Subject: Robot vacuum cleaner for our own-label range

Hello,

We supply a large retail chain with own-label household goods. The chain reviews its range with us every year, and the first thing it looks at is how many machines came back. We would like you to design a round robot vacuum cleaner for hard floors and short rugs in dry rooms. We plan on 50,000 a year.

It should clean under furniture that stands 90 mm off the floor, and its body should fit within a 360 mm circle, soft bristles not counted. Please keep it under 3 kg, as people carry it upstairs. It must hold half a litre of dirt, about 0.3 kg of dust and grit, and still drive properly when full.

We want at least 0.25 m/s, 2 kPa of suction at a blocked inlet, and 1.5 hours on a charge at an average draw of 25 W. It should climb a rug edge 5 mm thick, stop at the top of a staircase, and take knocks of 60 N on its front without damage.

It has to work with the dock and adapter that we already sell. The dock has two sprung contacts, 65 mm apart, that touch the machine from below and give 19 V at 0.6 A. The adapter gives the same through a 5.5 x 2.1 mm plug. An empty machine should be full again after a night of eight hours.

Most returns in this class come from hair and from tired batteries. The owner should be able to empty the dirt, change the filter and take out whatever gathers hair by hand, without tools. Our service shops should be able to change the battery without opening the body.

Please send us a proposal with each of these points answered.

Kind regards

**Design reasoning**

I start with the weights. I allow 2.5 kg for the machine and 0.3 kg for the dirt, so 2.8 kg or 27.5 N stands on the floor, and one drive wheel carries at most about 14 N. At 0.29 m/s a knock has to absorb ½ × 2.8 × 0.29² = 0.12 J. Over 4 mm of give that averages 29 N, so the brief's 60 N is a fair peak.

A round body that turns on the spot wants its two drive wheels on the cross diameter. Behind them goes the bin, 110 mm long and open to the rear wall. I consider a bin lifted out through the top, over the brush. But the brush motor there already reaches 65 mm, so under a 90 mm limit only some 22 mm would be left above it, and a bin built round it would take the blower's room. The rear bin has about 170 cm² in plan and 29.6 mm up to the filter tray, which is 0.50 litre.

The battery goes ahead of the wheels, where it balances the bin. It has four 18650 cells side by side, 19.6 mm high. Stacked in two layers they would reach about 51 mm, through the level of the main board at 50 mm.

**Keeping the nose down**

A full bin pulls the tail down: 0.3 kg at 98 mm is 0.29 N m. The only other support is a caster in front, its roller 119 mm ahead of the axle. A second caster at the rear would cure the tipping, but on four supports the sprung drive wheels can be left with only their spring force. I prefer a steel bar in the nose, 72 x 30 x 12 mm. It weighs 0.2 kg and adds 0.2 × 9.81 × 0.1045 = 0.21 N m. I estimate that 0.30 N m then holds the caster down with a full bin, against 0.22 N m from both wheels at rated torque.

Each wheel's gear case is also its suspension arm. It pivots 63 mm ahead of the axle and drops 20 degrees, which lowers the wheel by 22 mm. The spring pulls with about 8.6 N at a lever of 47 mm, so it gives 6.4 N at the tyre. That is less than the wheel's share of the weight, so the arm normally rests on its upper stop.

The wheel motor runs through three spur stages, 44/12 × 48/12 × 60/14 = 62.9:1. At 85 rpm the Ø65 tyre makes 0.29 m/s. The hardest work is the rug edge. A 5 mm step meets the tyre 17.3 mm ahead of the axle, and 14 N × 17.3 mm is 0.24 N m, against a peak of 0.3 N m. At that peak the last pinion carries 0.3/0.018 = 17 N on teeth 3.9 mm wide, roughly 24 MPa at the root, which acetal bears. The axle runs in two sintered bushes 10 mm apart. The wheel overhangs the inner one by 8 mm, which loads it with 25 N, or 0.7 MPa.

**Picking up hair and moving air**

A bare suction slot would leave hair in a rug, so a Ø38 roller with two rubber blades and two bristle strips sweeps the dirt up a ramp into the bin. It turns at 1,100 rpm in a frame that pivots 60 mm ahead and rides up 3.9 mm. A small gear stage and a toothed belt give 7.3:1. The belt spans the 30.6 mm to the roller without a row of idlers. A silicone bellows joins the moving frame to the bin. Two side brushes reach beyond the body and sweep inward, ahead of the roller's mouth.

The blower lies flat, right of centre, with a closed Ø56 impeller. It draws through the bin's pleated filter and blows round the right wheel well to slits in the side wall. It floats on two rubber grommets and a foam pad, its inlet duct 1.3 mm clear of chassis and top.

**Feeling the way**

The bumper covers the front half and gives 4 mm. Two sprung levers push it out, and a flag on each leaves a light barrier at half travel. Its pegs have room sideways, so a knock from the side also counts. At full travel it lands on two stops of the chassis, each 16 x 2.5 mm. With 30 N on each, that is 0.75 MPa. A knock right in front of one puts all 60 N on it, 1.5 MPa, where PC-ABS yields at about 50. Infrared boards look out through a window, and four cliff sensors look down. The front pair sits 15.5 mm ahead of the caster's roller, 54 ms at full speed.

**Materials and tools**

At 50,000 a year nearly all the plastic is injection moulded. That asks for even walls near 2 mm, draft of 0.6 to 1 degree, and slides where an opening lies across the mould's pull, as at the vents, the grilles and the bumper's window. Chassis, top and bumper are PC-ABS for knocks, and the wheel cases are glass-filled nylon for stiffness. Acetal and plain nylon alternate along the gear trains, so unlike plastics mesh. The tyre is TPU, moulded onto the hub. Roller core and blades have one section throughout, so they are extruded. The wheel axle is cold headed, the drive's cover plate is stamped, and the counterweight is sawn from flat bar.

Motors, bushes, belt, filter, cells, switches and connectors are bought. The pack's connector has two 3 A contacts for each pole, as all motors at their limit draw 5.2 A.

Every lead inside the body plugs into the edge of the main board before the top goes on, and the bottom cover carries none. Each wheel's lead has a loop that pays out as the arm drops. The key's lead is long enough to plug in with the top held beside the body.

Assembly starts with the chassis upside down and upright by turns: sensors and pads, wheel modules, brush drives, caster, counterweight and roller unit, then ducts, blower and boards. The top closes it, and bottom cover, bumper, battery, roller, side brushes and bin follow from outside.

**What the brief gets**

- Height: met, 77.8 mm over the key's bezel. The bezel stands 1.8 mm above the bumper, so an edge at 77 mm passes the bumper and catches the bezel. Bezel and key must therefore be sunk to the bumper's 76 mm.
- Circle: met, about 326 mm with the bumper's rubber strip.
- Mass: about 2.5 kg by estimate, 2.75 with the added steel, to be confirmed on the scales.
- Dirt: the room is there, 0.5 litre up to the filter's tray. But the inlet's flap hangs to within 7 mm of the bin's floor, so how full the bin gets before dirt holds the flap shut is to be tested. Driving with it full is met on a level floor at rated torque, but missed at the rug edge. There both wheels together can need 0.48 N m against 0.30, so the nose can lift until the bin touches the floor, at under 5 degrees. Without a rear support the nose needs 0.25 kg more steel, which 87 mm ahead of the edge adds 0.21 N m; room for it has to be found. That is only 0.03 more than is missing, so the estimated 0.30 must first be checked by weighing the caster's load with a full bin. The changes to the bezel and key, the nose and the side brushes that this list names aren't in the model that follows. They hold up its release, as do the blower's test and the buyer's answer on the drive wheels.
- Speed: met, 0.29 m/s.
- Suction: to be tested. At 16,000 rpm the rim runs at 47 m/s, and ½ × 1.2 × 47² is 1.3 kPa. The scroll would have to recover the other 0.7. So the blower's motor is ordered for 20,000 rpm at a blocked inlet, where the same sum gives 2.1 kPa. Its driver holds it to 1.4 A, and so to 16,000 rpm with the inlet open; there 20,000 would take about 1.4 × 1.25³ = 2.7 A, and all motors at their limit 6.5 A through a 6 A connector. Whether 1.4 A is enough for 20,000 rpm at a blocked inlet is to be tested, and the noise with it. If it isn't, the suction falls short.
- Run time: met by the cells' rating, to be timed. With 2.6 Ah cells, 14.4 V × 2.6 Ah would be 37.4 Wh, which is 1.5 hours at 25 W with nothing in hand for the pack's cut-off or ageing. So the pack has 3.2 Ah cells of the same size: 46 Wh, or 1.8 hours at 25 W. At full power, 2.3 A, it lasts 1.4 hours.
- Rug edge: to be tested square on, missed at a slant. Square on, the caster climbs first and lifts the nose, and the side brushes' arms then clear the 5 mm edge by 0.3 mm. At a slant a hub, 2.3 mm off the floor, can meet the edge before the caster has lifted it. So hubs and arms must sit over 5 mm up; whether the drives above leave room has to be worked out.
- Stairs: to be tested at full speed, and on dark and glossy floors. No sensor looks down at the rear, so the controller lets the machine back up only over floor that it has just crossed.
- Knocks: the stops hold; the bumper's wall is to be tested at 60 N.
- Dock and adapter: met in their sizes, with pads 16 mm square at 65 mm and a 5.5 x 2.1 jack. To be tested with the dock itself are its polarity, the reach of its contacts to the pads, 9.5 mm above the floor, and its homing signal.
- Charging: to be tested. 3.2 Ah at 0.5 A takes 6.4 hours plus the tail, and whether the tail fits into the other 1.6 is to be timed.
- Cleaning by hand: met for bin, filter and roller, whose guard opens by two finger latches. Missed for the side brushes, which have one screw each, and for the drive wheels, which stay in the machine. The brushes must snap on and pull off by hand, and the snap has to be worked out together with their higher hubs. Wheels that come off by hand need wider wells, so I ask the buyer whether they may stay in. The caster's roller snaps out downward with its pin; whether fingers alone can do it is to be tested.
- Battery: met. It lies under its own door with two screws, and its plug is reached there.

design.py (build123d, millimetres) builds the pieces and their assembly, and ends with product, the parts list, where each made piece names the folder of its shop programs. Part 1 of 4:

FILE: design.py
"""Slim round robot vacuum cleaner. x to its right, y forward, z up from the floor."""

import math

from build123d import *


# ---- Mouldings
WALL, RIB = 2, 1.4
DRAFT, TALL_DRAFT = 1, 0.6  # degrees; walls up to 3 high have none
SHUT_OFF = 4  # degrees, at the edges of windows where the mould's steel shuts on steel
FILLET, THIN_FILLET = 1, 0.6  # in inside corners: half the wall; less at ribs and thin walls
PLAY = 0.2
# Thread-forming screws: clearance hole, pilot, boss
BIG_SCREW, SMALL_SCREW, FLANGE_SCREW = (3.2, 2.3, 6.2), (2.5, 1.75, 4.8), (2.9, 2, 5)

# ---- Top shell, disc and key
BODY_R, HEIGHT = 160, 76
CEILING, TOP = 71, 73.5  # under and upper face of the top shell
WALL_FOOT, SHOULDER_Z, SHOULDER_R = 22, 68.5, 159.45
LEDGE_R, SKIRT_Z = 155.5, 62  # the front half steps in under the bumper
SPLIT_Y, SPLIT_SLANT, GAP = 3.5, 5, 6.5  # where the wall ends, how far its foot lies back, gap to the bumper
VENT_Y, VENT_Z, VENT_H = (-105, -10), 52, 8
VENT_SLIT, VENT_PITCH, VENT_COLUMNS = (13.4, 2.1), 14.6, 6
VENT_R = (156.6, 157.6, 159.65)  # the strip's back and flange, and its face
JACK_AT, JACK_WELL, JACK_PANEL = (-145, -47, 37), 13, 2.5  # on a rib of the deck, behind a hole in the wall
DISC_D, FIELD_D, RING_LINES = 297, 276, (139.6, 142, 144.4, 146.8)
SPRUE_WELL = (12, 0.6)  # in the top shell, under the scar of the disc's sprue
KEY_Y, BEZEL, KEY = 83, (35, 24.5), (25.5, 15)
KEY_TRAVEL, KEY_BOARD_Z, KEY_POSTS = 0.3, 62.9, [(-17, KEY_Y), (17, KEY_Y)]
KEY_BOARD, KEY_PLAY = (42, 26), 0.3  # the play keeps the bezel from holding the key down

# ---- Bumper
BUMPER_R, BUMPER_Y, BUMPER_WALL, BUMPER_FOOT, LIP_R = 162, 2, 2.5, 15, 151
BUMPER_END, BUMPER_CORNER = SPLIT_Y + GAP - SPLIT_SLANT, 6  # where its foot ends, and the radius there
WINDOW_Z, WINDOW_H, WINDOW_END = 48, 20, 27  # middle, height, y of its ends
WINDOW_R, WINDOW_REBATE = 161.65, 1.3
CUSHION_Z, CUSHION_T, CUSHION_END = (16, 28), 1.5, 32
BUMPER_TRAVEL, BUMPER_SWAY = 4, (2.5, 1.2)  # straight back; sideways, and how far back its pegs lead it then
BUMPER_BOSS_R, BUMPER_BOSS_ANGLES = 155, (27, 70, 110, 153)
RETAINER_HOLE, RETAINER_SLOT = 2.7, 3.7  # the end screws pass slots, along which the two mouldings shrink
PEG_AT, PEG, PEG_PLAY = (36, 148.2), (10, 3), 0.4
LEVER_AT, LEVER_REACH, LEVER_TIP_R, LEVER_Z = (46, 136), 38, 3, (28.7, 35.7)
LEVER_SPRING_X, LEVER_SPRING_Y, FLAG_Y = 66, (120.5, 133), 120
FLAG_X = -0.3  # from the beam, which it leaves at half the bumper's travel

# ---- Chassis and bottom cover
FLOOR, DECK, DECK_TOP, DECK_R = 10, 26, 28.5, 156.5
COVER_TOP = FLOOR + WALL
NOSE_R, NOSE_Y = 153, -7  # front half of the bottom cover
TOWERS = [(s * x, y) for x, y in ((20, 147), (121, 85), (115, -91)) for s in (1, -1)]
TOWER_TOP = 62
DECK_RIBS = [(39, 82, 56), (39, 80, 72), (84, 140, -45), (100, 134, -72)]  # from, to, y
COVER_SCREWS = [(s * x, y) for x, y in ((50, 124), (76, 34), (110, -51)) for s in (1, -1)]
BATTERY, BATTERY_Y, BATTERY_ROOF = (74, 68, 19.6), 64, 32  # four 18650 cells side by side
BATTERY_PLUG_AT, BATTERY_PLUG, BATTERY_PLUG_Z = (-46.5, 45), (5.5, 15.5), (20.5, 38)  # under the door, beside the pack
DOOR, DOOR_SCREWS = (104, 74), [(-45.5, BATTERY_Y), (45.5, BATTERY_Y)]
PAD, PAD_T, PADS, PAD_PEDESTAL = 16, 0.5, [(-32.5, 113), (32.5, 113)], (21.6, 17)
PAD_TAB = (4.8, 9, 0.5, 3.2)  # IEC 61210 push-on tab 4.8 x 0.5: width, height, bend radius, half width of the relief
CLIFF, CLIFFS = (13.6, 8.6), [(s * x, y, -s * a) for x, y, a in ((28.5, 134.5, 12), (118.2, 72, 0)) for s in (1, -1)]
CLIFF_ROOM, CLIFF_PANE, CLIFF_DIVIDER, CLIFF_SEAT = (11.2, 6.2), 1.3, 1.2, 3
CLIFF_TIP, CLIFF_TILT, LED = (2.45, 2), 9, (3, 3.8, 4.16)  # the two axes meet on the floor; 3 mm LED: body, flange, length over the flange
SWITCH_AT, SWITCH_Z, SWITCH_PEDESTAL = (-124, -62), 14, (20, 14.4)  # sunk clear of thresholds
COUNTERWEIGHT, COUNTERWEIGHT_AT, COUNTERWEIGHT_SCREWS = (72, 30, 12), (0, 104.5, BATTERY_ROOF + 1.6), [(-14, 109), (14, 109)]
BOARD_Z, BOARD_T = 50, 1.6
BOARD_OUTLINE = [(-78, 68), (78, 68), (78, 96), (54, 128), (-54, 128), (-78, 96)]
BOARD_POSTS = [(s * x, y) for x, y in ((47, 108), (60, 79)) for s in (1, -1)]
EYE_R, EYE_ANGLES, EYE_BOARD, EYE_Z = 141, (45, 90, 135), (22, 17), 39.5  # infrared boards behind the window
EYE_MULLION, EYE_DIVIDER = 6, (1.9, 51)  #: width in the front wall; thickness and top of the rib
CASTER_Y, CASTER_TRAIL, CASTER_D, CASTER_W = 125, 6, 22, 13
CASTER_PLAY, CASTER_GATE, CASTER_NOTCH = 0.55, 1.95, (2.2, 0.4)  # at each side; the gate's scar lies in a notch of the hub
FORK_D, FORK_TOP, STEM_D, STEM_TOP = 36, DECK - 0.7, 4, 44  # the stem turns in silicone grease
CASTER_THROAT = 1.85  # the roller's pin snaps through it
STEM_Z, STEM_HEAD, STEM_END = FORK_TOP - WALL, (6.6, 1.2), 23.1
STEM_GROOVE = (3.2, STEM_TOP + PLAY - STEM_Z, STEM_TOP + PLAY + 0.65 - STEM_Z)  # for a DIN 6799 clip 3.2

# ---- Dust bin
BIN_FRONT, BIN_TOP, BIN_FOOT, BIN_WALL = -50, 66, COVER_TOP + PLAY, 2.2
BIN_SIDE = [(71.5, BIN_FRONT), (95.5, -76), (95.5, -98), (135.5, -133)]  # flares out to the rear wall
INLET_W, INLET_Z = 70, (22.5, 37)
OUTLET_X, OUTLET_Z = (-27, 61), (54, 59.6)  # below the lid's seal
INLET_Y, OUTLET_Y, GASKET_T, GASKET_RIM = -40.6, -47.3, 4, 4.2  # mouths of the roller frame and the blower
BELLOWS_WALL, BELLOWS_NECK, BELLOWS_FOLD, BELLOWS_T = (-46.9, -44.9), 2.4, 6, 0.6  # the chassis' wall that carries it; sizes out from the inlet
BELLOWS_LIP = 1.2  # how far the bin bends its lip back; more than the latch's play
SPIGOT_Y, SPIGOT_WALL, SPIGOT_FLANGE = -38, 1.5, 2.3  # the roller frame's end of the bellows
SEAM, SEAM_GAP = 49.5, 0.5  # the filter housing lies on the tub here, and swings open to empty it
HINGE_AT, HINGE_D, HINGE_X, HINGE_OPEN = (BIN_FRONT + 2.6, SEAM - SEAM_GAP), 4.8, (67.8, 70, 75.2), 110  # the ear, then the knuckle
CATCH_W, CATCH_Y, CATCH_Z, CATCH_BARB = 12, (-156.55, -155.15), (27, 37.5), 1.2  # its button in a window of the rear wall
HOUSING_FLOOR = (SEAM + 1.4, SEAM + 2.9)
TRAY_Z, FILTER, FILTER_Y = 44, (110, 50, 9), -98
FILTER_TOP, LID_Z = TRAY_Z + 4.5 + FILTER[2], BIN_TOP - BIN_WALL
SEAL_W, SEAL_GAP, RIM_SEAL_H, LID_SEAL_H = 3.2, 2.4, 2, 4  # foam under the housing and round the lid
GRIP_X, GRIP = 74, (22, 34)  # finger wells in the lid
LATCH_W, LATCH_Y, LATCH_TRAVEL, LATCH_PLAY = 23.4, (-156.4, -146.3), 3.5, 0.15
LATCH_FLOOR = SEAM + 1.6
LATCH_Z, SPRING_PEG = LATCH_FLOOR + LATCH_TRAVEL, (4.6, 3)
BARB_W, BARB_Y, SHAFT_WALL = 14, (LATCH_Y[0] + 0.6, LATCH_Y[0] + 5), 2.4
FLAP_AT, FLAP_PIN, FLAP_THROAT = (BIN_FRONT - 4.6, INLET_Z[1] + 5.35), 3, 2.7

# ---- Gears: module, teeth of the pinion, teeth of the wheel
WHEEL_STAGES = [(0.5, 12, 44), (0.6, 12, 48), (0.6, 14, 60)]  # 62.9 : 1
BRUSH_STAGES = [(0.5, 12, 36), (0.5, 12, 44), (0.5, 14, 52)]  # 40.9 : 1
ROLLER_STAGE, PULLEYS, BELT_PITCH, BELT_TEETH, BELT_SPAN = (0.5, 12, 44), (16, 32), 2, 55, 30.58  # 7.3 : 1
SHIFT, BACKLASH, GEAR_ROOM, PIN_D, PINION_W = 0.3, 0.05, 9, 2, 4.4
THRUST, PINION_CAP = 0.3, 0.8  # a gear's hub stands so far out of its face; a pinion's cap stops on its shaft's end
GEAR_GATE, OUTPUT_GEAR_GATE, AXLE_GEAR_GATE, GATE_D = 3.1, 4.2, 7, 1.2  # radii at which the hubs are gated, outside the land on which they bear
SCAR_ROOM = (2, 0.5)  # width and depth of the groove in which a gate's scar runs
WHEEL_MOTOR_L, BRUSH_MOTOR_L, ROLLER_MOTOR_L = 30.8, 18.5, 37.8
MOTOR_THREAD, MOTOR_SEAT = 3, WALL + 0.5  # how far a screw may enter a motor; wall under the M2.5 heads

# ---- Wheel modules. In the case's frame x is forward, y up and z outboard, from the axle
WHEEL_D, WHEEL_W, TRACK, RIM_D, TREADS = 65, 16, 230, 56, 20
AXLE_Z, CASE_X = WHEEL_D / 2, 124
PIVOT, WHEEL_DROP = (63, -11.5), 20
PIVOT_TUBE, PIVOT_BORE, PIVOT_LENGTH, PIVOT_PIN = 8, 4.1, 23.7, (95, 130)
WHEEL_MOTOR, MOTOR_D, MOTOR_SCREW_R = (45, 11), 24.4, 8.5
CASE_SCREWS = [(-4, 22.6), (-19.3, -11), (32, -19), (27, 19)]
WELL = [(104.5, -36.5), (140.5, -36.5), (140.5, 59.4), (84, 59.4), (84, 23), (104.5, 23)]
WELL_ROOF, HORN_STOP, HOOK_AT = 57.5, 37, (136, -12, 63.5)
DROP_SWITCH = (120.2, HORN_STOP - 6.1)
DROP_HINGE, DROP_LIFT = (-5.4, 5.3), 12.5
CASE_RIM = WALL + GEAR_ROOM
CASE_FACE = CASE_RIM + 2.2
PIN_FLOOR, PIN_L = 0.8, 12  # the gear pins are shut in between blind seats
AXLE_END, AXLE_STEP, AXLE_COLLAR, AXLE_TIP, AXLE_CHAMFER = -13, -6, (2.2, 6.8), 11.5, 0.4
AXLE_HEX, AXLE_JOURNALS, AXLE_TAP = (5, 7), (5.95, 3.95), (2.5, 2.05, 6.5, 8)  # the tap: thread, drill and their depths
WHEEL_MID = TRACK / 2 - CASE_X
PIVOT_LUGS, PIVOT_THROAT = [(96, 100), (126.3, 129.8)], 3.6  # x from and to; the module's pin snaps up into them
MOTOR_TAB, MAGNET_Z = (0.4, 2, 3), (2.8, 5.8)  # a terminal; the encoder's magnet, behind the motor

# ---- Side brushes
BRUSH_AT, BRUSH_R, BRUSH_POSE = (98, 86), 74, (41, 141)
BRUSH_Z, HUB_FOOT, HUB_TOP, TUFT_D, TUFT_TIP = 6.8, 2.3, 9.5, 3, (10.5, 2)
TUFT_ROOT, ARM_R, TUFT_DROOP = 8, 17.5, 10  # the arms point down, and end short of the cliff sensors
BRUSH_CASE_TURN, BRUSH_MOTOR = 150, (35, 0)
BRUSH_SCREWS, BRUSH_LID_SCREW = [(13, -14.3), (27, 15.3), (51.5, 0)], (37, -14)
BRUSH_ROOF, BRUSH_RIM = -1.5, -1.5 - GEAR_ROOM
PIN_SLOT = 0.3  # the first gear's pin has so much more room in the lid, toward the second
BRUSH_LID, FELT_T, FELT_SQUEEZE = BRUSH_RIM - 1.5, 2, 0.1
FELT_Z = HUB_TOP + FELT_T - FELT_SQUEEZE - DECK

# ---- Roller. In the drive's frame x is rearward, y up and z outboard, from the roller's axis
ROLLER_D, ROLLER_X, ROLLER_Y, CORE_D, END_D = 38, (-82, 78), -15, 20, 24
ROLLER_Z, SWEEP, GUARD_MOUTH = ROLLER_D / 2, 0.5, 15.5  # the blades skim the floor, the bristles reach into it
CHAMBER_R, FRAME_X, FRAME_FOOT, FRAME_PART = 20.4, (-84.5, 85), 6.5, 22
FRAME_PIVOT_Y, FRAME_ARM_X, FRAME_LIFT = 45, 59, 3.75
FRAME_OPENING = [(-102.3, -44.5), (86, -44.5), (86, 14.5), (-34, 14.5), (-34, 20.5), (-102.3, 20.5)]
ROLLER_MOTOR, DRIVE_DEPTH = (-19, 32.5), 14
DRIVE_SCREWS = [(11, 24), (-26, 11), (14.5, 4)]  # the first two also hold it to the frame
CORE_LENGTH, CORE_HEX, SLOT_PLAY = ROLLER_X[1] - ROLLER_X[0] - 4, 8, 0.15
BLADE_ROOT = [(10.5, 0.8), (8.6, 0.8), (8.6, 1.7), (6.8, 1.7), (6.8, -1.7), (8.6, -1.7), (8.6, -0.8), (10.5, -0.8)]
BLADE_SECTION = [(ROLLER_D / 2 - 0.1, 0.45), *BLADE_ROOT, (ROLLER_D / 2 - 0.1, -0.45)]
FRAME_HALF, GUARD_EDGE = CHAMBER_R + 2.1, CHAMBER_R + 7  # from the roller's axis
GUARD_HOOK_X, GUARD_LATCH_X, GUARD_LUG, GUARD_LATCH_W = 62, 36, (9.4, 1.9), 16  # two hooks at the rear, two finger latches in front
GUARD_HOLD, GUARD_BARB, GUARD_LEGS, GUARD_BEND = 9.5, 0.8, (7.7, 9.1, 12.1, 13.5), 17  # height at which all four bear; y of a latch's legs, z of its bend
GUARD_HOOK_Y = ROLLER_Y - FRAME_HALF - 0.4
SCRAPER_SECTION = [(-24, 4.5), (-24, 3.3), (-16.1, 3.3), (-12.4, 0.3), (-11.5, 0.6), (-GUARD_MOUTH, 4.5)]
BEARING_SEAT, BEARING_Z = 15.97, (1, 6)  # 688 bearing
IDLER_PIN, IDLER_SEAT = (3, 16), (0.8, 4)
JOURNAL, JOURNAL_BEAD, CAP_BORE = (4, 5.6), 4.5, (4.2, 3.9)  # of the idle end, whose split tip snaps through the cap
BELT_TOOTH, BELT_LAND, BELT_BACK = [(0.216, 0.706), (0.481, 0.471), (0.68, 0)], 0.254, 0.376  # round-tooth 2 mm belt
BELT_Z = (6.7, 12.7)
PULLEY_R = [n * BELT_PITCH / (2 * math.pi) for n in PULLEYS]
BELT_SLOPE = math.asin((PULLEY_R[0] - PULLEY_R[1]) / BELT_SPAN)

# ---- Blower
BLOWER_AT, IMPELLER_D, BLADES, BLOWER_EYE = (44, 27), 56, 7, 29
SCROLL_Z, SCROLL_TOP, DUCT_TOP, SCROLL_WALL, SCROLL_END = 47.5, 59, 68.2, 1.6, 42.6
BLOWER_EARS, SCROLL_SCREWS = [(-46, -5), (29, 31)], [(34, -18.7), (2, 35.8), (-37.6, 7.8)]
BLOWER_PLATE_Z, BLOWER_SCREW_R, BLOWER_POST_TOP = 35.9, 16, SCROLL_Z + 3
ROTOR_TOP, SUMP_Z, BLOWER_GAP = BLOWER_PLATE_Z + 10.8, 49.7, 1.3  # it floats so far clear of chassis and top shell
BLOWER_PAD, BLOWER_PAD_X = (34, 5, 2), 25
IMPELLER_Z, SHROUD_SEAT, DUCT_FILLET = (49.7, 50.9, 56.8), 0.3, SCROLL_WALL / 2
EXHAUST = [(87, 9), (101.5, 9), (101.5, -39.5), (143.5, -39.5), (143.5, VENT_Y[1]), (165, VENT_Y[1]), (165, -76), (103, -76), (87, -57)]
EXHAUST_TOP, MOUTH_TOP, EXHAUST_SCREWS = 62, VENT_Z + VENT_H / 2 + 2, [(94.5, 13.5), (128, -80)]

# ---- Sockets. JST series: pitch, length past the outer pins, depth, height with the plug
SERIES = {"XH": (2.5, 4.9, 5.8, 9.8), "PH": (2, 3.9, 4.5, 8), "SH": (1, 3, 4.3, 3)}
SOCKETS = {  # round the edge of the main board: series, pins, x, y, turn
    "battery": ("XH", 5, -37, 72.5, 0), "switch": ("XH", 2, -50.5, 72.5, 0), "jack": ("PH", 3, -71, 72.5, 180), "roller": ("PH", 2, -24, 72.5, 0),
    "blower": ("XH", 4, 31, 72.5, 0), "pads": ("PH", 3, 0, 123.5, 0), "key": ("PH", 5, 13, 123.5, 180), "front eye": ("PH", 5, -13, 123.5, 180),
    **{f"{side} {name}": ("PH", pins, s * x, y, s * turn) for side, s in (("right", 1), ("left", -1)) for name, pins, x, y, turn in (
        ("wheel", 6, 73.5, 86, 90), ("drop", 3, 66, 88.5, 90), ("side cliff", 4, 67.5, 99.5, 90), ("brush", 2, 61.5, 108.5, 90), ("eye", 5, 55, 113, 90), ("front cliff", 4, 30, 123.5, 180))},
}
KEY_SOCKET, EYE_SOCKET, ENCODER_SOCKET = (0, 9.5), (5, 5.1), (7.8, 0)
ENCODER_T, ENCODER_HOLE, ENCODER_SLOT = 1.2, 7.4, (2.7, 1)
ENCODER_TERMINALS = [(0, -MOTOR_D / 3), (0, MOTOR_D / 3)]


# ---------------------------------------------------------------- sketches and features

def polar(r, angle, about=(0, 0)):
    return about[0] + r * math.cos(math.radians(angle)), about[1] + r * math.sin(math.radians(angle))


def bearing_of(a, b):
    return math.degrees(math.atan2(b[1] - a[1], b[0] - a[0]))


def turned(point, angle, about=(0, 0)):
    return polar(math.dist(point, about), bearing_of(about, point) + angle, about)


def meet(a, ra, b, rb, side):
    """The point ra from a and rb from b, to the left (1) or right (-1) of the line from a to b."""
    d = math.dist(a, b)
    return polar(ra, bearing_of(a, b) + side * math.degrees(math.acos((ra * ra + d * d - rb * rb) / (2 * ra * d))), a)


def lean(height, draft=TALL_DRAFT):
    return height * math.tan(math.radians(draft))


def circles(d, *places):
    with BuildSketch() as sketch:
        with Locations(*places or [(0, 0)]):
            Circle(d / 2)
    return sketch.sketch


def ring(outside, inside, *places):
    return circles(outside, *places) - circles(inside, *places)


def outline(points, r=0):
    if sum(a[0] * b[1] - a[1] * b[0] for a, b in zip(points, [*points[1:], points[0]])) < 0:
        points = points[::-1]
    with BuildSketch() as sketch:
        Polygon(*points, align=None)
        if r:
            fillet(sketch.vertices(), r)
    return sketch.sketch


def span(x0, x1, y0, y1, r=0):
    return outline([(x0, y0), (x1, y0), (x1, y1), (x0, y1)], r)


def plate(w, h, *places, r=0):
    with BuildSketch() as sketch:
        with Locations(*places or [(0, 0)]):
            add(span(-w / 2, w / 2, -h / 2, h / 2, r))
    return sketch.sketch


def slot(length, width, *places, turn=0):
    with BuildSketch() as sketch:
        with Locations(*places or [(0, 0)]):
            SlotOverall(length, width, rotation=turn)
    return sketch.sketch


def hexagon(across_flats):
    with BuildSketch() as sketch:
        RegularPolygon(across_flats / 2, 6, major_radius=False)
    return sketch.sketch


def profile(*path):
    """A closed outline through points; a pair of points is an arc through the first to the second."""
    edges, here = [], path[0]
    for step in (*path[1:], path[0]):
        if isinstance(step[0], tuple):
            edges.append(Edge.make_three_point_arc(here, *step))
            here = step[1]
        elif math.dist(here, step) > 1e-6:
            edges.append(Edge.make_line(here, step))
            here = step
    face = Face(Wire(edges))
    return Sketch([face if face.normal_at().Z > 0 else -face])


def tangents(*wheels):
    """The outline that a band takes round circles (centre, radius), listed anticlockwise."""
    pairs = list(zip(wheels, [*wheels[1:], wheels[0]]))
    normals = [bearing_of(a, b) - math.degrees(math.acos((ra - rb) / math.dist(a, b))) for (a, ra), (b, rb) in pairs]
    path = []
    for (centre, r), start, end in zip(wheels, [normals[-1], *normals], normals):
        path += [polar(r, start, centre), (polar(r, start + (end - start) % 360 / 2, centre), polar(r, end, centre))]
    return profile(*path)


def grown(points, by):
    """The corners of an anticlockwise polygon whose sides are moved outward."""
    out = []
    for a, b, c in zip([points[-1], *points], points, [*points[1:], points[0]]):
        bend = (bearing_of(b, c) - bearing_of(a, b) + 180) % 360 - 180
        out.append(polar(by / math.cos(math.radians(bend / 2)), bearing_of(a, b) + bend / 2 - 90, b))
    return out


def pair(sketch):
    """The sketch and its mirror image on the left."""
    return sketch + sketch.mirror(Plane.YZ)


ALONG_X, ALONG_Y = Plane.YZ, Plane.XZ  # sketches in (y, z) with depth x, and in (x, z) with depth -y


def prism(sketch, start, end, draft=DRAFT, on=Plane.XY):
    """The sketch at start, extruded to end; it narrows on the way by its draft."""
    way, solids = Vector(0, 0, math.copysign(1, end - start)), []
    for face in sketch.faces():
        solid = Solid.extrude(face.moved(Pos(0, 0, start)), (0, 0, end - start))
        if draft and abs(end - start) > 3.001:
            solid = solid.draft([f for f in solid.faces() if abs(f.normal_at().Z) < 0.5], Plane((0, 0, start), z_dir=way), draft)
        solids.append(solid.moved(on.location))
    return Part(solids)


def revolved(sketch, at=(0, 0)):
    """A section in (r, z), revolved about the upright through at; its seam lies at the rear."""
    return Part([Solid.revolve(Plane.XZ.rotated((0, 0, -90)) * face, 360, Axis.Z).moved(Pos(*at)) for face in sketch.faces()])


def boss(sketch, start, end, draft=DRAFT, on=Plane.XY):
    add(prism(sketch, start, end, draft, on))


def pocket(sketch, start, end, draft=DRAFT, on=Plane.XY):
    add(prism(sketch, start, end, draft, on), mode=Mode.SUBTRACT)


def edges_at(shape, z):
    """The edges of the shape's flat faces at that height."""
    return ShapeList(edge for face in shape.faces().filter_by(Plane.XY) if abs(face.center().Z - z) < 1e-4 for edge in face.edges())


def rounded(shape, z, r=FILLET):
    """The shape with its end at that height rounded all round."""
    return Part([solid.fillet(r, edges_at(solid, z)) for solid in shape.solids()])


def rooted(shape, z, r=FILLET):
    """The shape with a fillet all round its foot, where it stands on a wall at that height."""
    wall = prism(plate(400, 400), z, z + math.copysign(1, z - shape.center().Z))
    standing = wall + shape
    return standing.fillet(r, [edge for edge in edges_at(standing, z) if max(map(abs, edge.center())) < 199]) - wall


def filleted_boss(sketch, start, end, draft=DRAFT, r=FILLET):
    """Its root is its wide end."""
    add(rooted(prism(sketch, start, end, draft), start if draft > 0 else end, r))


def filleted_pocket(sketch, start, end, draft=DRAFT, r=FILLET):
    """Its floor is its narrow end."""
    add(rounded(prism(sketch, start, end, draft), end if draft > 0 else start, r), mode=Mode.SUBTRACT)


def through(sketch, start, end, on=Plane.XY):
    pocket(sketch, start, end, 0, on)


def cored(d, places, mouth, end):
    """Holes that taper for their core pins; d is their size halfway in."""
    pocket(circles(d + lean(abs(end - mouth)), *places), mouth, end, TALL_DRAFT)


def lead_in(d, mouth, way, at=(0, 0), size=0.4):
    add(revolved(outline([(0, mouth), (d / 2 + size, mouth), (d / 2, mouth + way * size), (0, mouth + way * size)]), at), mode=Mode.SUBTRACT)


def snap_seat(at, d, throat, way, mouth=3.1):
    """A pin's seat that opens upward (1) or downward, through a throat with a lead-in."""
    side = [(throat / 2, 0), (throat / 2, 1.6), (d / 2 + 0.2, mouth)]
    return circles(d, at) + outline([(at[0] + u, at[1] + way * h) for u, h in [*side, *[(-u, h) for u, h in side[::-1]]]])


def screw_bosses(places, root, tip, screw, depth, r=0):
    """Bosses with blind pilot holes; long ones are cored from the far side of the deck."""
    _, pilot, outside = screw
    way, posts = math.copysign(1, tip - root), prism(circles(outside, *places), tip, root, -TALL_DRAFT)
    add(rooted(posts, root, r) if r else posts)
    cored(pilot, places, tip, tip - way * depth)
    if abs(tip - root) > depth + 4:
        pocket(circles(outside - 2.4, *places), root - way * (DECK_TOP - DECK), tip - way * (depth + 1.4), TALL_DRAFT)


def gear_outline(module, teeth):
    """Involute teeth of 20 degrees, one of them on +x. Pinions are shifted out and wheels in."""
    shift = SHIFT if teeth < 17 else -SHIFT
    pressure, pitch = math.radians(20), module * teeth / 2
    base, root, tip = pitch * math.cos(pressure), pitch - (1.25 - shift) * module, pitch + (0.95 + shift) * module
    involute = lambda a: math.tan(a) - a
    at_base = (module * (math.pi / 2 + 2 * shift * math.tan(pressure)) - BACKLASH) / (2 * pitch) + involute(pressure)
    half = lambda r: math.degrees(at_base - involute(math.acos(min(base / r, 1))))
    low = max(base, root)
    mid, path = (low + tip) / 2, []
    for k in range(teeth):
        flank = lambda r, side: polar(r, 360 * k / teeth + side * half(r))
        path += [flank(root, -1), flank(low, -1), (flank(mid, -1), flank(tip, -1)), flank(tip, 1), (flank(mid, 1), flank(low, 1)), flank(root, 1)]
    return profile(*path)


def centres(stage):
    module, pinion, wheel = stage
    return module * (pinion + wheel) / 2


def ratio(stages):
    return math.prod(wheel / pinion for _, pinion, wheel in stages)


def phases(places, stages, last=0):
    """How far each gear of a train is turned so that its teeth mesh, from the motor on."""
    turns = [last]
    for a, b, (_, pinion, wheel) in reversed(list(zip(places, places[1:], stages))):
        line = bearing_of(b, a)
        turns.insert(0, (line + 180 + 180 / pinion - (turns[0] - line) * wheel / pinion) % 360)
    return turns


def train(motor, stages, angle):
    """Where the four gears of a three-stage train stand, from the motor to the output at the origin."""
    second = polar(centres(stages[2]), angle)
    return [motor, meet(second, centres(stages[1]), motor, centres(stages[0]), -1), second, (0, 0)]


def motor_screws(places, r=MOTOR_SCREW_R):
    """Square to the line from the motor to its first gear."""
    return [polar(r, bearing_of(*places[:2]) + a, places[0]) for a in (90, -90)]


WHEEL_GEARS, BRUSH_GEARS = train(WHEEL_MOTOR, WHEEL_STAGES, -4), train(BRUSH_MOTOR, BRUSH_STAGES, 20)
ROLLER_GEARS = [ROLLER_MOTOR, meet((0, 0), BELT_SPAN, ROLLER_MOTOR, centres(ROLLER_STAGE), -1)]
KEY_Z = KEY_BOARD_Z + BOARD_T + 4.3  # top of the switch's plunger
KEY_FLANGE = CEILING - KEY_Z
PIVOT_Y, PIVOT_Z = PIVOT[0], AXLE_Z + PIVOT[1]
BUMPER_BOSSES = [polar(BUMPER_BOSS_R, a, (0, BUMPER_Y)) for a in BUMPER_BOSS_ANGLES]
BRUSH_CASES = [Location((s * BRUSH_AT[0], BRUSH_AT[1], DECK), 90 + s * (BRUSH_CASE_TURN - 90)) for s in (1, -1)]
EYES = [Location(polar(EYE_R, a), a - 90) for a in EYE_ANGLES]
CLIFF_PLACES = [Location((x, y), a) for x, y, a in CLIFFS]
BLOWER_POSTS = [(BLOWER_AT[0] + x, BLOWER_AT[1] + y) for x, y in BLOWER_EARS]
BLOWER_SCREWS = [polar(BLOWER_SCREW_R, a) for a in (45, 165, 285)]
HORN_EYE = turned((HORN_STOP + 2.8, 62.5 - AXLE_Z), -WHEEL_DROP, PIVOT)  # the spring swings clear between the well's roof and the top shell
DRIVE_PLATE_HOLES = [((0, 0), 4.3), (ROLLER_GEARS[1], IDLER_PIN[0] + 0.05), *[(at, SMALL_SCREW[0]) for at in DRIVE_SCREWS]]
WHEEL_SPRING_ENDS = (HOOK_AT[1] - 1.5, HOOK_AT[2]), (HORN_EYE[0], AXLE_Z + HORN_EYE[1])
WHEEL_SPRING = (5.5, 0.65, math.dist(*WHEEL_SPRING_ENDS) - 6)  # outside, wire, fitted length
LEVER_SPRING = (6, 0.5, LEVER_SPRING_Y[1] - LEVER_SPRING_Y[0])
LATCH_SPRING, LATCH_SPRING_AT = (6, 0.5, LID_Z - 1.6 - LATCH_FLOOR), (0, sum(LATCH_Y) / 2)
PEG_TURN = bearing_of((0, 0), PEG_AT) - 90


def in_brush_cases(*points):
    return [tuple((case * Pos(*point)).position)[:2] for case in BRUSH_CASES for point in points]


# ---------------------------------------------------------------- the skin

def rear_skin(inside=False):
    if inside:
        return revolved(profile((0, WALL_FOOT - 1), (BODY_R - WALL, WALL_FOOT - 1), (SHOULDER_R - WALL, SHOULDER_Z), ((156, 72.1), (152.6, 73.7)), (150, CEILING), (0, CEILING)))
    return revolved(profile((0, WALL_FOOT), (BODY_R, WALL_FOOT), (SHOULDER_R, SHOULDER_Z), ((157.3, 73.6), (152.2, HEIGHT - 0.2)), (149, 74.6), (149, TOP), (0, TOP)))


def front_skin(inside=False, foot=SKIRT_Z):
    r, top, corner = (LEDGE_R - WALL, CEILING, 1.2) if inside else (LEDGE_R, TOP, 3)
    centre = (r - corner, top - corner)
    return revolved(profile((0, foot), (r + lean(centre[1] - foot), foot), (r, centre[1]), (polar(corner, 45, centre), (centre[0], top)), (0, top)))


def behind_split(y=SPLIT_Y):
    """All that lies behind the slanted cut at which the wall and the bumper end."""
    return prism(outline([(-200, 0), (y - SPLIT_SLANT, 0), (y - SPLIT_SLANT, BUMPER_FOOT), (y, SKIRT_Z), (y - 0.2, 80), (-200, 80)]), -200, 200, 0, ALONG_X)


def vent(by=0, z=VENT_Z):
    return slot(VENT_Y[1] - VENT_Y[0] + 2 * by, VENT_H + 2 * by, (sum(VENT_Y) / 2, z))


def bay(by):
    """The corners of the bin in plan, grown outward, running on past the rear wall."""
    return grown([*[(-x, y) for x, y in BIN_SIDE], (-BIN_SIDE[-1][0], -190), (BIN_SIDE[-1][0], -190), *BIN_SIDE[::-1]], by)


def bin_opening():
    return prism(outline(bay(0.9)), WALL_FOOT - 1, BIN_TOP + 0.5, TALL_DRAFT)


def make_top_shell():
    with BuildPart() as shell:
        add(rear_skin() & behind_split())
        add(front_skin())
        add(front_skin(True, SKIRT_Z - 1), mode=Mode.SUBTRACT)
        add(rear_skin(True) & prism(span(-170, 170, -170, SPLIT_Y - WALL), SKIRT_Z - 1, 80), mode=Mode.SUBTRACT)
        add(rear_skin(True) & prism(span(-170, 170, -170, 20), 0, SKIRT_Z, 0), mode=Mode.SUBTRACT)
        add(bin_opening(), mode=Mode.SUBTRACT)
        through(vent(0.1), -170, 170, ALONG_X)
        through(circles(JACK_WELL, JACK_AT[1:]), JACK_AT[0], -170, ALONG_X)
        within = revolved(outline([(0, 0), (SHOULDER_R - 1, 0), (SHOULDER_R - 1, SHOULDER_Z), (156, 73), (0, 73)]))
        add(prism(plate(1.2, 4, *[(4.5 * k, BARB_Y[0] - 2 - PLAY) for k in (-1, 0, 1)]), BIN_TOP + 0.5, TOP, -TALL_DRAFT) & within)  # the bin's latch bears on these ribs
        screw_bosses(TOWERS, CEILING, TOWER_TOP, BIG_SCREW, 9)
        screw_bosses(KEY_POSTS, CEILING, KEY_BOARD_Z + BOARD_T, SMALL_SCREW, 6.5)
        through(slot(BEZEL[0] - 3.8, BEZEL[1] - 3.8, (0, KEY_Y), turn=90), CEILING, TOP)
        through(circles(SPRUE_WELL[0]), TOP, TOP - SPRUE_WELL[1])
        with Locations(*EYES):  # ribs that keep the infrared boards in their slots
            boss(plate(RIB + 0.3, 7, (0, BOARD_T / 2)), CEILING, EYE_Z + EYE_BOARD[1] + 0.1, TALL_DRAFT)
        boss(pair(plate(9, RIB, (DROP_SWITCH[0], DROP_SWITCH[1] + 2.5))), CEILING, WELL_ROOF + WALL + 5.9)  # keep the drop switches on their pegs
        boss(pair(plate(RIB, 84, (40, -98))), CEILING, BIN_TOP + 0.5)  # runners over the bin
    return shell.part


def vent_hollow():
    return prism(circles(2 * VENT_R[2] - 3), -9, 9, 0) & prism(vent(-1.2, 0), 0, 170, 0, ALONG_X)


def make_vent_strip():
    """Dark strip in the side wall, about its own middle height; the exhaust and the body's warm air leave by its slits."""
    back, flange, face = VENT_R
    with BuildPart() as strip:
        add(prism(ring(2 * face, 2 * back), -9, 9, 0) & prism(vent(0, 0), 0, 170, 0, ALONG_X))
        add(prism(ring(2 * flange, 2 * back), -9, 9, 0) & prism(vent(1.6, 0), 0, 170, 0, ALONG_X))  # flange
        add(vent_hollow(), mode=Mode.SUBTRACT)
        columns = [sum(VENT_Y) / 2 + VENT_PITCH * (k - (VENT_COLUMNS - 1) / 2) for k in range(VENT_COLUMNS)]
        through(plate(*VENT_SLIT, *[(y, z) for y in columns for z in (-1.6, 1.6)], r=0.5), 0, 170, ALONG_X)
    return strip.part


def make_top_disc():
    edge, field = DISC_D / 2, FIELD_D / 2
    with BuildPart() as disc:
        add(revolved(outline([(0, TOP), (edge, TOP), (edge, HEIGHT - 1), (edge - 0.6, HEIGHT - 0.4), (field + 0.4, HEIGHT - 0.4), (field, HEIGHT), (0, HEIGHT)])))
        for r in RING_LINES:  # the lined border
            add(revolved(outline([(r - 0.5, HEIGHT - 0.4), (r, HEIGHT - 0.7), (r + 0.5, HEIGHT - 0.4)])), mode=Mode.SUBTRACT)
        through(slot(BEZEL[0] - 3.8, BEZEL[1] - 3.8, (0, KEY_Y), turn=90), TOP, HEIGHT)
    return disc.part


def make_bezel():
    with BuildPart() as bezel:
        boss(slot(*BEZEL, turn=90), 0, 1.8)
        fillet(bezel.faces().sort_by(Axis.Z)[-1].edges(), 1.5)
        boss(slot(BEZEL[0] - 4, BEZEL[1] - 4, turn=90), 0, CEILING + KEY_PLAY - HEIGHT)
        through(slot(BEZEL[0] - 6, BEZEL[1] - 6, turn=90), 1.2, 1.8)
        pocket(slot(KEY[0] + 0.5, KEY[1] + 0.5, turn=90), 1.2, CEILING - HEIGHT, -TALL_DRAFT)
    return bezel.part


def make_key():
    """Stands on the switch's plunger at z = 0."""
    flange, face = KEY_FLANGE, HEIGHT + 1.4 - KEY_Z
    with BuildPart() as key:
        boss(slot(*KEY, turn=90), flange, face, TALL_DRAFT)
        fillet(key.faces().sort_by(Axis.Z)[-1].edges(), 0.6)
        boss(slot(KEY[0] + 3.4, KEY[1] + 3.4, turn=90), flange - 1.2, flange)
        pocket(slot(KEY[0] - 3, KEY[1] - 3, turn=90), flange - 1.2, face - 1.5)
        boss(circles(2.2), 0, face - 1.5, -TALL_DRAFT)
    return key.part


def bumper_cone(by, z0=BUMPER_FOOT, z1=SHOULDER_Z):
    """The bumper's outer wall, moved outward, as a solid."""
    r = lambda z: BUMPER_R + by - lean(z - BUMPER_FOOT)
    return revolved(outline([(0, z0), (r(z0), z0), (r(z1), z1), (0, z1)]), (0, BUMPER_Y))


def bumper_room():
    foot, r = BUMPER_R - BUMPER_WALL, BUMPER_R - BUMPER_WALL - lean(69.6 - BUMPER_FOOT)
    return revolved(profile((0, BUMPER_FOOT), (foot, BUMPER_FOOT), (r, 69.6), (polar(4, 45, (r - 4, 69.6)), (r - 4, TOP + 0.1)), (LIP_R, TOP + 0.2), (0, TOP + 0.2)), (0, BUMPER_Y))


def window_zone(by=0):
    """The window's outline, seen from the side."""
    half = WINDOW_H / 2 + by
    round_end = WINDOW_END + WINDOW_H / 2
    return prism(profile((200, WINDOW_Z - half), (200, WINDOW_Z + half), (round_end, WINDOW_Z + half), ((round_end - half, WINDOW_Z), (round_end, WINDOW_Z - half))), -200, 200, 0, ALONG_X)


def waist(r, way):
    """A drum about the bumper's centre that narrows (1) or widens (-1) up and down from the window's middle."""
    reach = WINDOW_H / 2 + 2
    end = r - way * lean(reach)
    return revolved(outline([(0, WINDOW_Z - reach), (end, WINDOW_Z - reach), (r, WINDOW_Z), (end, WINDOW_Z + reach), (0, WINDOW_Z + reach)]), (0, BUMPER_Y))


def corner_centre():
    """Of the round at the foot of the bumper's slanted end, as (y, z)."""
    return BUMPER_END + BUMPER_CORNER * (1 + SPLIT_SLANT / (SKIRT_Z - BUMPER_FOOT)), BUMPER_FOOT + BUMPER_CORNER


def behind_bumper():
    centre, y = corner_centre(), SPLIT_Y + GAP
    return profile((-200, 0), (centre[0], 0), (centre[0], BUMPER_FOOT), (polar(BUMPER_CORNER, 225, centre), polar(BUMPER_CORNER, 180, centre)), (y, SKIRT_Z), (y + 0.2, 80), (-200, 80))


def make_bumper():
    r = BUMPER_R - lean(SHOULDER_Z - BUMPER_FOOT)
    with BuildPart() as bumper:
        add(revolved(profile((0, BUMPER_FOOT), (BUMPER_R, BUMPER_FOOT), (r, SHOULDER_Z), (polar(7.5, 45, (r - 7.5, SHOULDER_Z)), (r - 7.5, HEIGHT)), (LIP_R, HEIGHT - 1), (LIP_R, TOP - 1), (0, TOP - 1)), (0, BUMPER_Y)))
        add(bumper_room(), mode=Mode.SUBTRACT)
        through(behind_bumper(), -200, 200, ALONG_X)
        add([window_zone(0.1) - waist(WINDOW_R - WINDOW_REBATE, -1), window_zone(-1.6)], mode=Mode.SUBTRACT)
        for angle, place in zip(BUMPER_BOSS_ANGLES, BUMPER_BOSSES):  # bosses for the retainer, under the deck
            boss(plate(4.4, 1.6, Location(polar(BUMPER_BOSS_R + 3.7, angle, (0, BUMPER_Y)), angle)), DECK - 0.3, BUMPER_FOOT, TALL_DRAFT)
            boss(circles(SMALL_SCREW[2], place), BUMPER_FOOT, DECK - 0.3, -TALL_DRAFT)
        cored(SMALL_SCREW[1], BUMPER_BOSSES, BUMPER_FOOT, BUMPER_FOOT + 9)
    return bumper.part


def make_window():
    with BuildPart() as window:
        add(waist(WINDOW_R, 1) & window_zone())
        add(waist(WINDOW_R - WINDOW_REBATE, -1) - window_zone(-1.8), mode=Mode.SUBTRACT)  # its rim lies in the bumper's rebate
        add(waist(WINDOW_R - 2.4, -1), mode=Mode.SUBTRACT)
    return window.part


def make_cushion():
    low, high = CUSHION_Z
    r = lambda z: BUMPER_R - lean(z - BUMPER_FOOT)
    with BuildPart() as cushion:
        add(revolved(outline([(r(low), low), (r(low) + CUSHION_T, low), (r(high) + CUSHION_T, high - 0.7), (r(high) + CUSHION_T - 0.7, high), (r(high), high)]), (0, BUMPER_Y)))
        through(span(-200, 200, -200, CUSHION_END), 0, HEIGHT)
    return cushion.part


def make_retainer():
    """Strip under the bumper."""
    sway, middle = BUMPER_SWAY[0], NOSE_Y + BUMPER_TRAVEL / 2
    round_nose = tangents(*[(at, NOSE_R + 0.3) for at in ((sway, middle), (0, NOSE_Y + BUMPER_TRAVEL), (-sway, middle))])  # clear of the bottom cover, however it is pushed
    with BuildPart() as retainer:
        boss((circles(2 * BUMPER_R - 0.6, (0, BUMPER_Y)) - round_nose) & span(-200, 200, corner_centre()[0], 200), BUMPER_FOOT - WALL, BUMPER_FOOT)
        boss(pair(slot(*PEG, PEG_AT, turn=PEG_TURN)), DECK_TOP, BUMPER_FOOT, -TALL_DRAFT)
        end, *inner, _ = BUMPER_BOSSES
        through(circles(RETAINER_HOLE, *inner) + pair(slot(RETAINER_SLOT, RETAINER_HOLE, end, turn=bearing_of(end, (0, inner[0][1])))), 0, BUMPER_FOOT)
    return retainer.part


def bin_body(by=0):
    """The bin's outer shape, or the room that lies so far inside it."""
    foot, r = BIN_FOOT + by, BODY_R - 0.5 - by
    chamfer_z = WALL_FOOT - 2 + 0.41 * by
    low = r - lean(BIN_TOP - chamfer_z)
    return prism(outline(bay(-by)), BIN_TOP, foot, TALL_DRAFT) & revolved(outline([(0, foot), (low - chamfer_z + foot, foot), (low, chamfer_z), (r, BIN_TOP), (0, BIN_TOP)]))


def latch_shaft(by):
    return span(-LATCH_W / 2 - by, LATCH_W / 2 + by, -170, LATCH_Y[1] + by, by + 0.6)


def bin_room(z, by):
    """The bin's inside at that height, less a gap, and less the latch's shaft."""
    inset = lean(BIN_TOP - z) + by
    return (outline(bay(-BIN_WALL - inset)) & circles(2 * (BODY_R - 0.5 - BIN_WALL - inset))) - latch_shaft(SHAFT_WALL + inset)


def latch_room():
    """The shaft in which the latch slides, and the notch for a finger behind it."""
    shaft = span(-LATCH_W / 2 - LATCH_PLAY, LATCH_W / 2 + LATCH_PLAY, LATCH_Y[0] - LATCH_PLAY, LATCH_Y[1] + LATCH_PLAY, 1)
    return prism(shaft, LATCH_FLOOR, BIN_TOP, -TALL_DRAFT) + prism(span(-9.2, 9.2, -165, CATCH_Y[0]), SEAM, BIN_TOP, -TALL_DRAFT) + prism(span(-9.2, 9.2, -165, LATCH_Y[0]), LATCH_FLOOR, BIN_TOP, -TALL_DRAFT)


def catch_window():
    return span(-CATCH_W / 2 - 2.5, CATCH_W / 2 + 2.5, CATCH_Z[0] - 2, CATCH_Z[1] + 0.1, 2)


def hinge_holes(d, end=HINGE_X[2]):
    return [prism(circles(d, HINGE_AT), s * HINGE_X[0], s * end, 0, ALONG_X) for s in (1, -1)]


def inlet(by=0):
    return span(-INLET_W / 2 - by, INLET_W / 2 + by, INLET_Z[0] - by, INLET_Z[1] + by, 3 + by)


def outlet(by=0):
    return span(OUTLET_X[0] - by, OUTLET_X[1] + by, OUTLET_Z[0] - by, OUTLET_Z[1] + by, 1.5 + by)


def make_bin():
    """The tub that holds the dirt, below the seam."""
    (y, z), (_, knuckle, end), wall = FLAP_AT, HINGE_X, bin_body(BIN_WALL / 2)
    web = tangents((HINGE_AT, HINGE_D / 2), ((BIN_FRONT - 2.4, HINGE_AT[1] - 1), 1), ((BIN_FRONT - 2.4, HINGE_AT[1] - 5), 1)) & span(-60, -40, 0, HINGE_AT[1])
    with BuildPart() as tub:
        add(bin_body())
        dirt = bin_body(BIN_WALL) - prism(latch_shaft(SHAFT_WALL), BIN_TOP, BIN_FOOT, -TALL_DRAFT)
        shaft = bin_body(BIN_WALL) & prism(latch_shaft(0.4), LID_Z, BIN_FOOT, TALL_DRAFT)  # parts the catch from the dirt
        for room, r in ((dirt, FILLET), (shaft, THIN_FILLET)):
            add(room.fillet(r, [edge for edge in room.edges() if edge.center().Z < SEAM]), mode=Mode.SUBTRACT)
        through(span(-200, 200, -200, 0), SEAM, BIN_TOP)
        through(span(-200, 200, -200, 0) - (outline(bay(-0.6)) & circles(2 * (BODY_R - 1.1))), SEAM - SEAM_GAP, SEAM)
        through(catch_window(), -CATCH_Y[0], 170, ALONG_Y)
        for s in (1, -1):
            boss(circles(HINGE_D, HINGE_AT), s * (knuckle + PLAY), s * end, 0, ALONG_X)
            add(prism(web, s * (knuckle + PLAY), s * (knuckle + PLAY + BIN_WALL), 0, ALONG_X) - bin_body(0.5))
        add(hinge_holes(PIN_D - 0.01), mode=Mode.SUBTRACT)  # the pins hold by their knurl
        add(prism(pair(span(INLET_W / 2 + 2.8, INLET_W / 2 + 4.2, y - 3.2, -45)), z + 3, BIN_FOOT, -TALL_DRAFT) & wall)
        through(snap_seat(FLAP_AT, FLAP_PIN + PLAY, FLAP_THROAT, 1), -INLET_W / 2 - 6, INLET_W / 2 + 6, ALONG_X)
        through(inlet(), -BIN_FRONT - 1, -BIN_FRONT + 3, ALONG_Y)
    return tub.part


def cover_body(inside=False):
    """The bottom cover's dish: under the white wall at the rear, and behind the bumper in front."""
    by = 1.8 * inside
    foot, rim = (COVER_TOP if inside else FLOOR), BODY_R - 0.3 - by

    def section(*wall):
        with BuildSketch() as dish:
            add(outline([(0, foot), *wall, (0, wall[-1][1])]))
            if inside:
                fillet(dish.vertices().sort_by(Axis.X)[2:].sort_by(Axis.Y)[:2], FILLET)
        return dish.sketch

    rear = revolved(section((150.5 - 0.3 * by, foot), (rim, 19 + 0.4 * by), (rim, WALL_FOOT + inside)))
    nose = NOSE_R - by
    front = revolved(section((NOSE_R - 2.2 - 0.25 * by, foot), (nose - lean(13), 12.2 + 0.3 * by), (nose, DECK + inside)), (0, NOSE_Y))
    back = SPLIT_Y - SPLIT_SLANT
    return (rear & prism(span(-170, 170, -170, back - by), WALL_FOOT + 1, 0)) + (front & prism(span(-170, 170, back - 1.8 - 2 * by, 170), DECK + 1, 0))


def cover_openings():
    wheel = outline([(105, -35.5), (140, -35.5), (140, 38), (138, 43), (138, 50), (128, 56), (114, 56), (114, 35.5), (105, 35.5)], 1.5)
    roller = outline([(-102, -44), (88.5, -44), (88.5, 14), (-102, 14)], 3)
    roller += pair(plate(GUARD_LATCH_W + 7, 10, (GUARD_LATCH_X, GUARD_LEGS[3]), r=2))
    pads = plate(PAD_PEDESTAL[0] + 0.8, PAD_PEDESTAL[1] + 0.8, *PADS, r=3.4)
    return pair(wheel) + roller + pads + plate(DOOR[0] + 0.6, DOOR[1] + 0.6, (0, BATTERY_Y), r=6.3) + circles(FORK_D + 3.6, (0, CASTER_Y)) + pair(circles(14, BRUSH_AT))


def screw_cups(places):
    """Recesses that sink a screw's head into the underside."""
    filleted_boss(circles(9.6, *places), COVER_TOP, 15, r=THIN_FILLET)
    filleted_pocket(circles(6.6, *places), FLOOR, 13, r=0.5)
    through(circles(BIG_SCREW[0], *places), 13, 15)

def make_bottom_cover():
    with BuildPart() as cover:
        add(cover_body())
        add(cover_body(True), mode=Mode.SUBTRACT)
        add(rooted(prism(outline(bay(2.3)) & span(-170, 170, -170, -52), COVER_TOP, WALL_FOOT, TALL_DRAFT), COVER_TOP) & cover_body())
        pocket(outline(bay(0.5)), WALL_FOOT, COVER_TOP, TALL_DRAFT)  # the bin's bay
        lips = pair(span(87.5, 100, -106, -70))
        through(outline(bay(0.5 - lean(WALL_FOOT - COVER_TOP))) - lips, FLOOR, COVER_TOP)
        through(cover_openings(), FLOOR - 1, COVER_TOP + 1)
        through(plate(CLIFF[0] - 3, CLIFF[1] - 3, *CLIFF_PLACES, r=1), FLOOR, COVER_TOP)
        filleted_boss(plate(*SWITCH_PEDESTAL, SWITCH_AT, r=3), COVER_TOP, SWITCH_Z - 0.1, r=THIN_FILLET)  # collar up to the main switch, which the chassis carries
        through(plate(SWITCH_PEDESTAL[0] - 3, SWITCH_PEDESTAL[1] - 3, SWITCH_AT, r=1.5), FLOOR, SWITCH_Z)
        filleted_boss(span(-INLET_W / 2 - 2, INLET_W / 2 + 2, BELLOWS_WALL[0] + 0.1, BELLOWS_WALL[1] - 0.1), COVER_TOP, INLET_Z[0] - BELLOWS_NECK, TALL_DRAFT, THIN_FILLET)  # shuts the bellows in
        screw_cups(COVER_SCREWS)
        filleted_boss(pair(plate(2, 4.6, (FRAME_ARM_X + 6, FRAME_PIVOT_Y))), COVER_TOP, FRAME_PART - 2.6)  # close the roller frame's bearings
        filleted_boss(pair(plate(6, 2, (FRAME_ARM_X, 18))), COVER_TOP, FRAME_PART - WALL)  # the frame's lower stops
        filleted_boss(pair(plate(RIB, 5, (PIVOT_PIN[0] - 1, PIVOT_Y)) + plate(4.4, RIB, (PIVOT_PIN[1] + 2.4, PIVOT_Y))), COVER_TOP, PIVOT_Z + 2, r=THIN_FILLET)  # shut the wheel arms' pins in
        filleted_boss(pair(span(PIVOT_PIN[0] - 1, PIVOT_LUGS[0][1], PIVOT_Y - 0.6, PIVOT_Y + 0.6) + span(PIVOT_LUGS[1][0], PIVOT_PIN[1] + 1, PIVOT_Y - 0.6, PIVOT_Y + 0.6)), PIVOT_Z - 2.1, COVER_TOP, -TALL_DRAFT, THIN_FILLET)
    return cover.part


def make_battery_door():
    with BuildPart() as door:
        boss(plate(*DOOR, (0, BATTERY_Y), r=6), FLOOR, COVER_TOP)
        screw_cups(DOOR_SCREWS)
    return door.part


def tuft_root():
    """Stands at the floor of an arm's socket, and points out along it."""
    return Plane((TUFT_ROOT, 0, BRUSH_Z), (0, 1, 0), Vector(1, 0, 0).rotate(Axis.Y, TUFT_DROOP))


def make_brush_hub():
    """Three arms, moulded round the tufts' roots.."""
    arm = prism(circles(TUFT_D + 2.4), -1.5, ARM_R, 0, tuft_root()) & prism(span(0, ARM_R, -5, 5), 0, HUB_TOP, 0)
    with BuildPart() as hub:
        add(revolved(profile((0, HUB_FOOT), (5.5, HUB_FOOT), ((8.3, 3.9), (9.5, BRUSH_Z)), (9.5, HUB_TOP), (0, HUB_TOP))))
        through(ring(16, 10.4), BRUSH_Z, HUB_TOP)
        with PolarLocations(0, 3):
            add(arm)
            through(circles(TUFT_D), 0, ARM_R, tuft_root())
        pocket(plate(5.1, 5.1), HUB_TOP, 5.8, TALL_DRAFT)
        lead_in(6.6, HUB_TOP, -1)
        through(circles(SMALL_SCREW[0]), 0, 6)
        through(circles(5), 0, 4.6)
    return hub.part


def make_tuft():
    """A straight bundle of nylon bristles. Its socket aims it 5 mm into the floor, which bends it up as drawn."""
    start, slope = ARM_R + 1, math.tan(math.radians(TUFT_DROOP))
    aimed = lambda x: BRUSH_Z - slope * (x - TUFT_ROOT)

    def bundle(along):
        x, w, h = (a + along * (b - a) for a, b in zip((start, TUFT_D - 0.1, TUFT_D - 0.1), (BRUSH_R, *TUFT_TIP)))
        z = aimed(x) + (0.45 * TUFT_TIP[1] - aimed(BRUSH_R)) * along ** 2 * (3 - along) / 2
        return Plane.YZ.offset(x) * outline([(w / 2 * math.cos(k * math.pi / 12) * (1 - 0.12 * (k % 2)), z + h / 2 * math.sin(k * math.pi / 12) * (1 - 0.2 * (k % 2))) for k in range(24)])
    with BuildPart() as tuft:
        loft([bundle(k / 4) for k in range(5)], ruled=True)
        boss(circles(TUFT_D), 0, start + 0.6 - TUFT_ROOT, 0, tuft_root())
    return tuft.part


# ---------------------------------------------------------------- chassis

def well(by=0):
    """A wheel well in plan, on the right."""
    return outline(grown(WELL, by), 2.5)


def hood(by):
    """The arch over the right tyre."""
    return prism(circles(WHEEL_D + 4 + 2 * by, (0, AXLE_Z)), 90, 130, 0, ALONG_X) & prism(span(WELL[0][0] - by, CASE_X + 1.6 + by, -60, 60), DECK_TOP if by else DECK, 75, TALL_DRAFT) & prism(span(0, 200, -60, 60), WELL_ROOF - 1, 80, 0)


def bellows_notch():
    """As (x, z). Open below, so that the bellows slides up into it with the roller frame."""
    top, half = INLET_Z[1] + BELLOWS_NECK, INLET_W / 2 + BELLOWS_NECK - 0.3
    at_deck = half + lean(top - DECK, SHUT_OFF)
    side = [(at_deck + lean(DECK - FLOOR), FLOOR), (at_deck, DECK), (half, top)]
    with BuildSketch() as notch:
        add(outline([*side, *[(-x, z) for x, z in side[::-1]]]))
        fillet(notch.vertices().group_by(Axis.Y)[-1], 3 + BELLOWS_NECK)
    return notch.sketch


def under_hooks():
    """The room under the heads of the springs' hooks, down through the roofs of the wells."""
    x, y, z = HOOK_AT
    return prism(pair(plate(3.4, 3, (x, y - 3.4))), z + 1.5, WELL_ROOF - 1, -SHUT_OFF)


def peg_way():
    """What the right peg sweeps; it ends behind the bumper's travel, so that no knock reaches the peg. Its slanted front corners lead the bumper back to the middle."""
    (outer, inner), (sway, back) = (polar(s * (PEG[0] - PEG[1]) / 2, PEG_TURN, PEG_AT) for s in (1, -1)), BUMPER_SWAY
    moves = [(outer, 0, 0), (inner, 0, 0), (inner, -sway, back), (inner, -sway, BUMPER_TRAVEL), (outer, sway, BUMPER_TRAVEL), (outer, sway, back)]
    return tangents(*[((x + across, y - PEG_PLAY - behind), PEG[1] / 2 + PEG_PLAY) for (x, y), across, behind in moves])


def pedestal(size, places, foot):
    """A hollow stand under the deck, open at the top for its leads."""
    filleted_boss(plate(*size, *places, r=3), foot, DECK, -TALL_DRAFT)
    pocket(plate(size[0] - 3.4, size[1] - 3.4, *places, r=1.3), foot + WALL, DECK_TOP, -TALL_DRAFT)
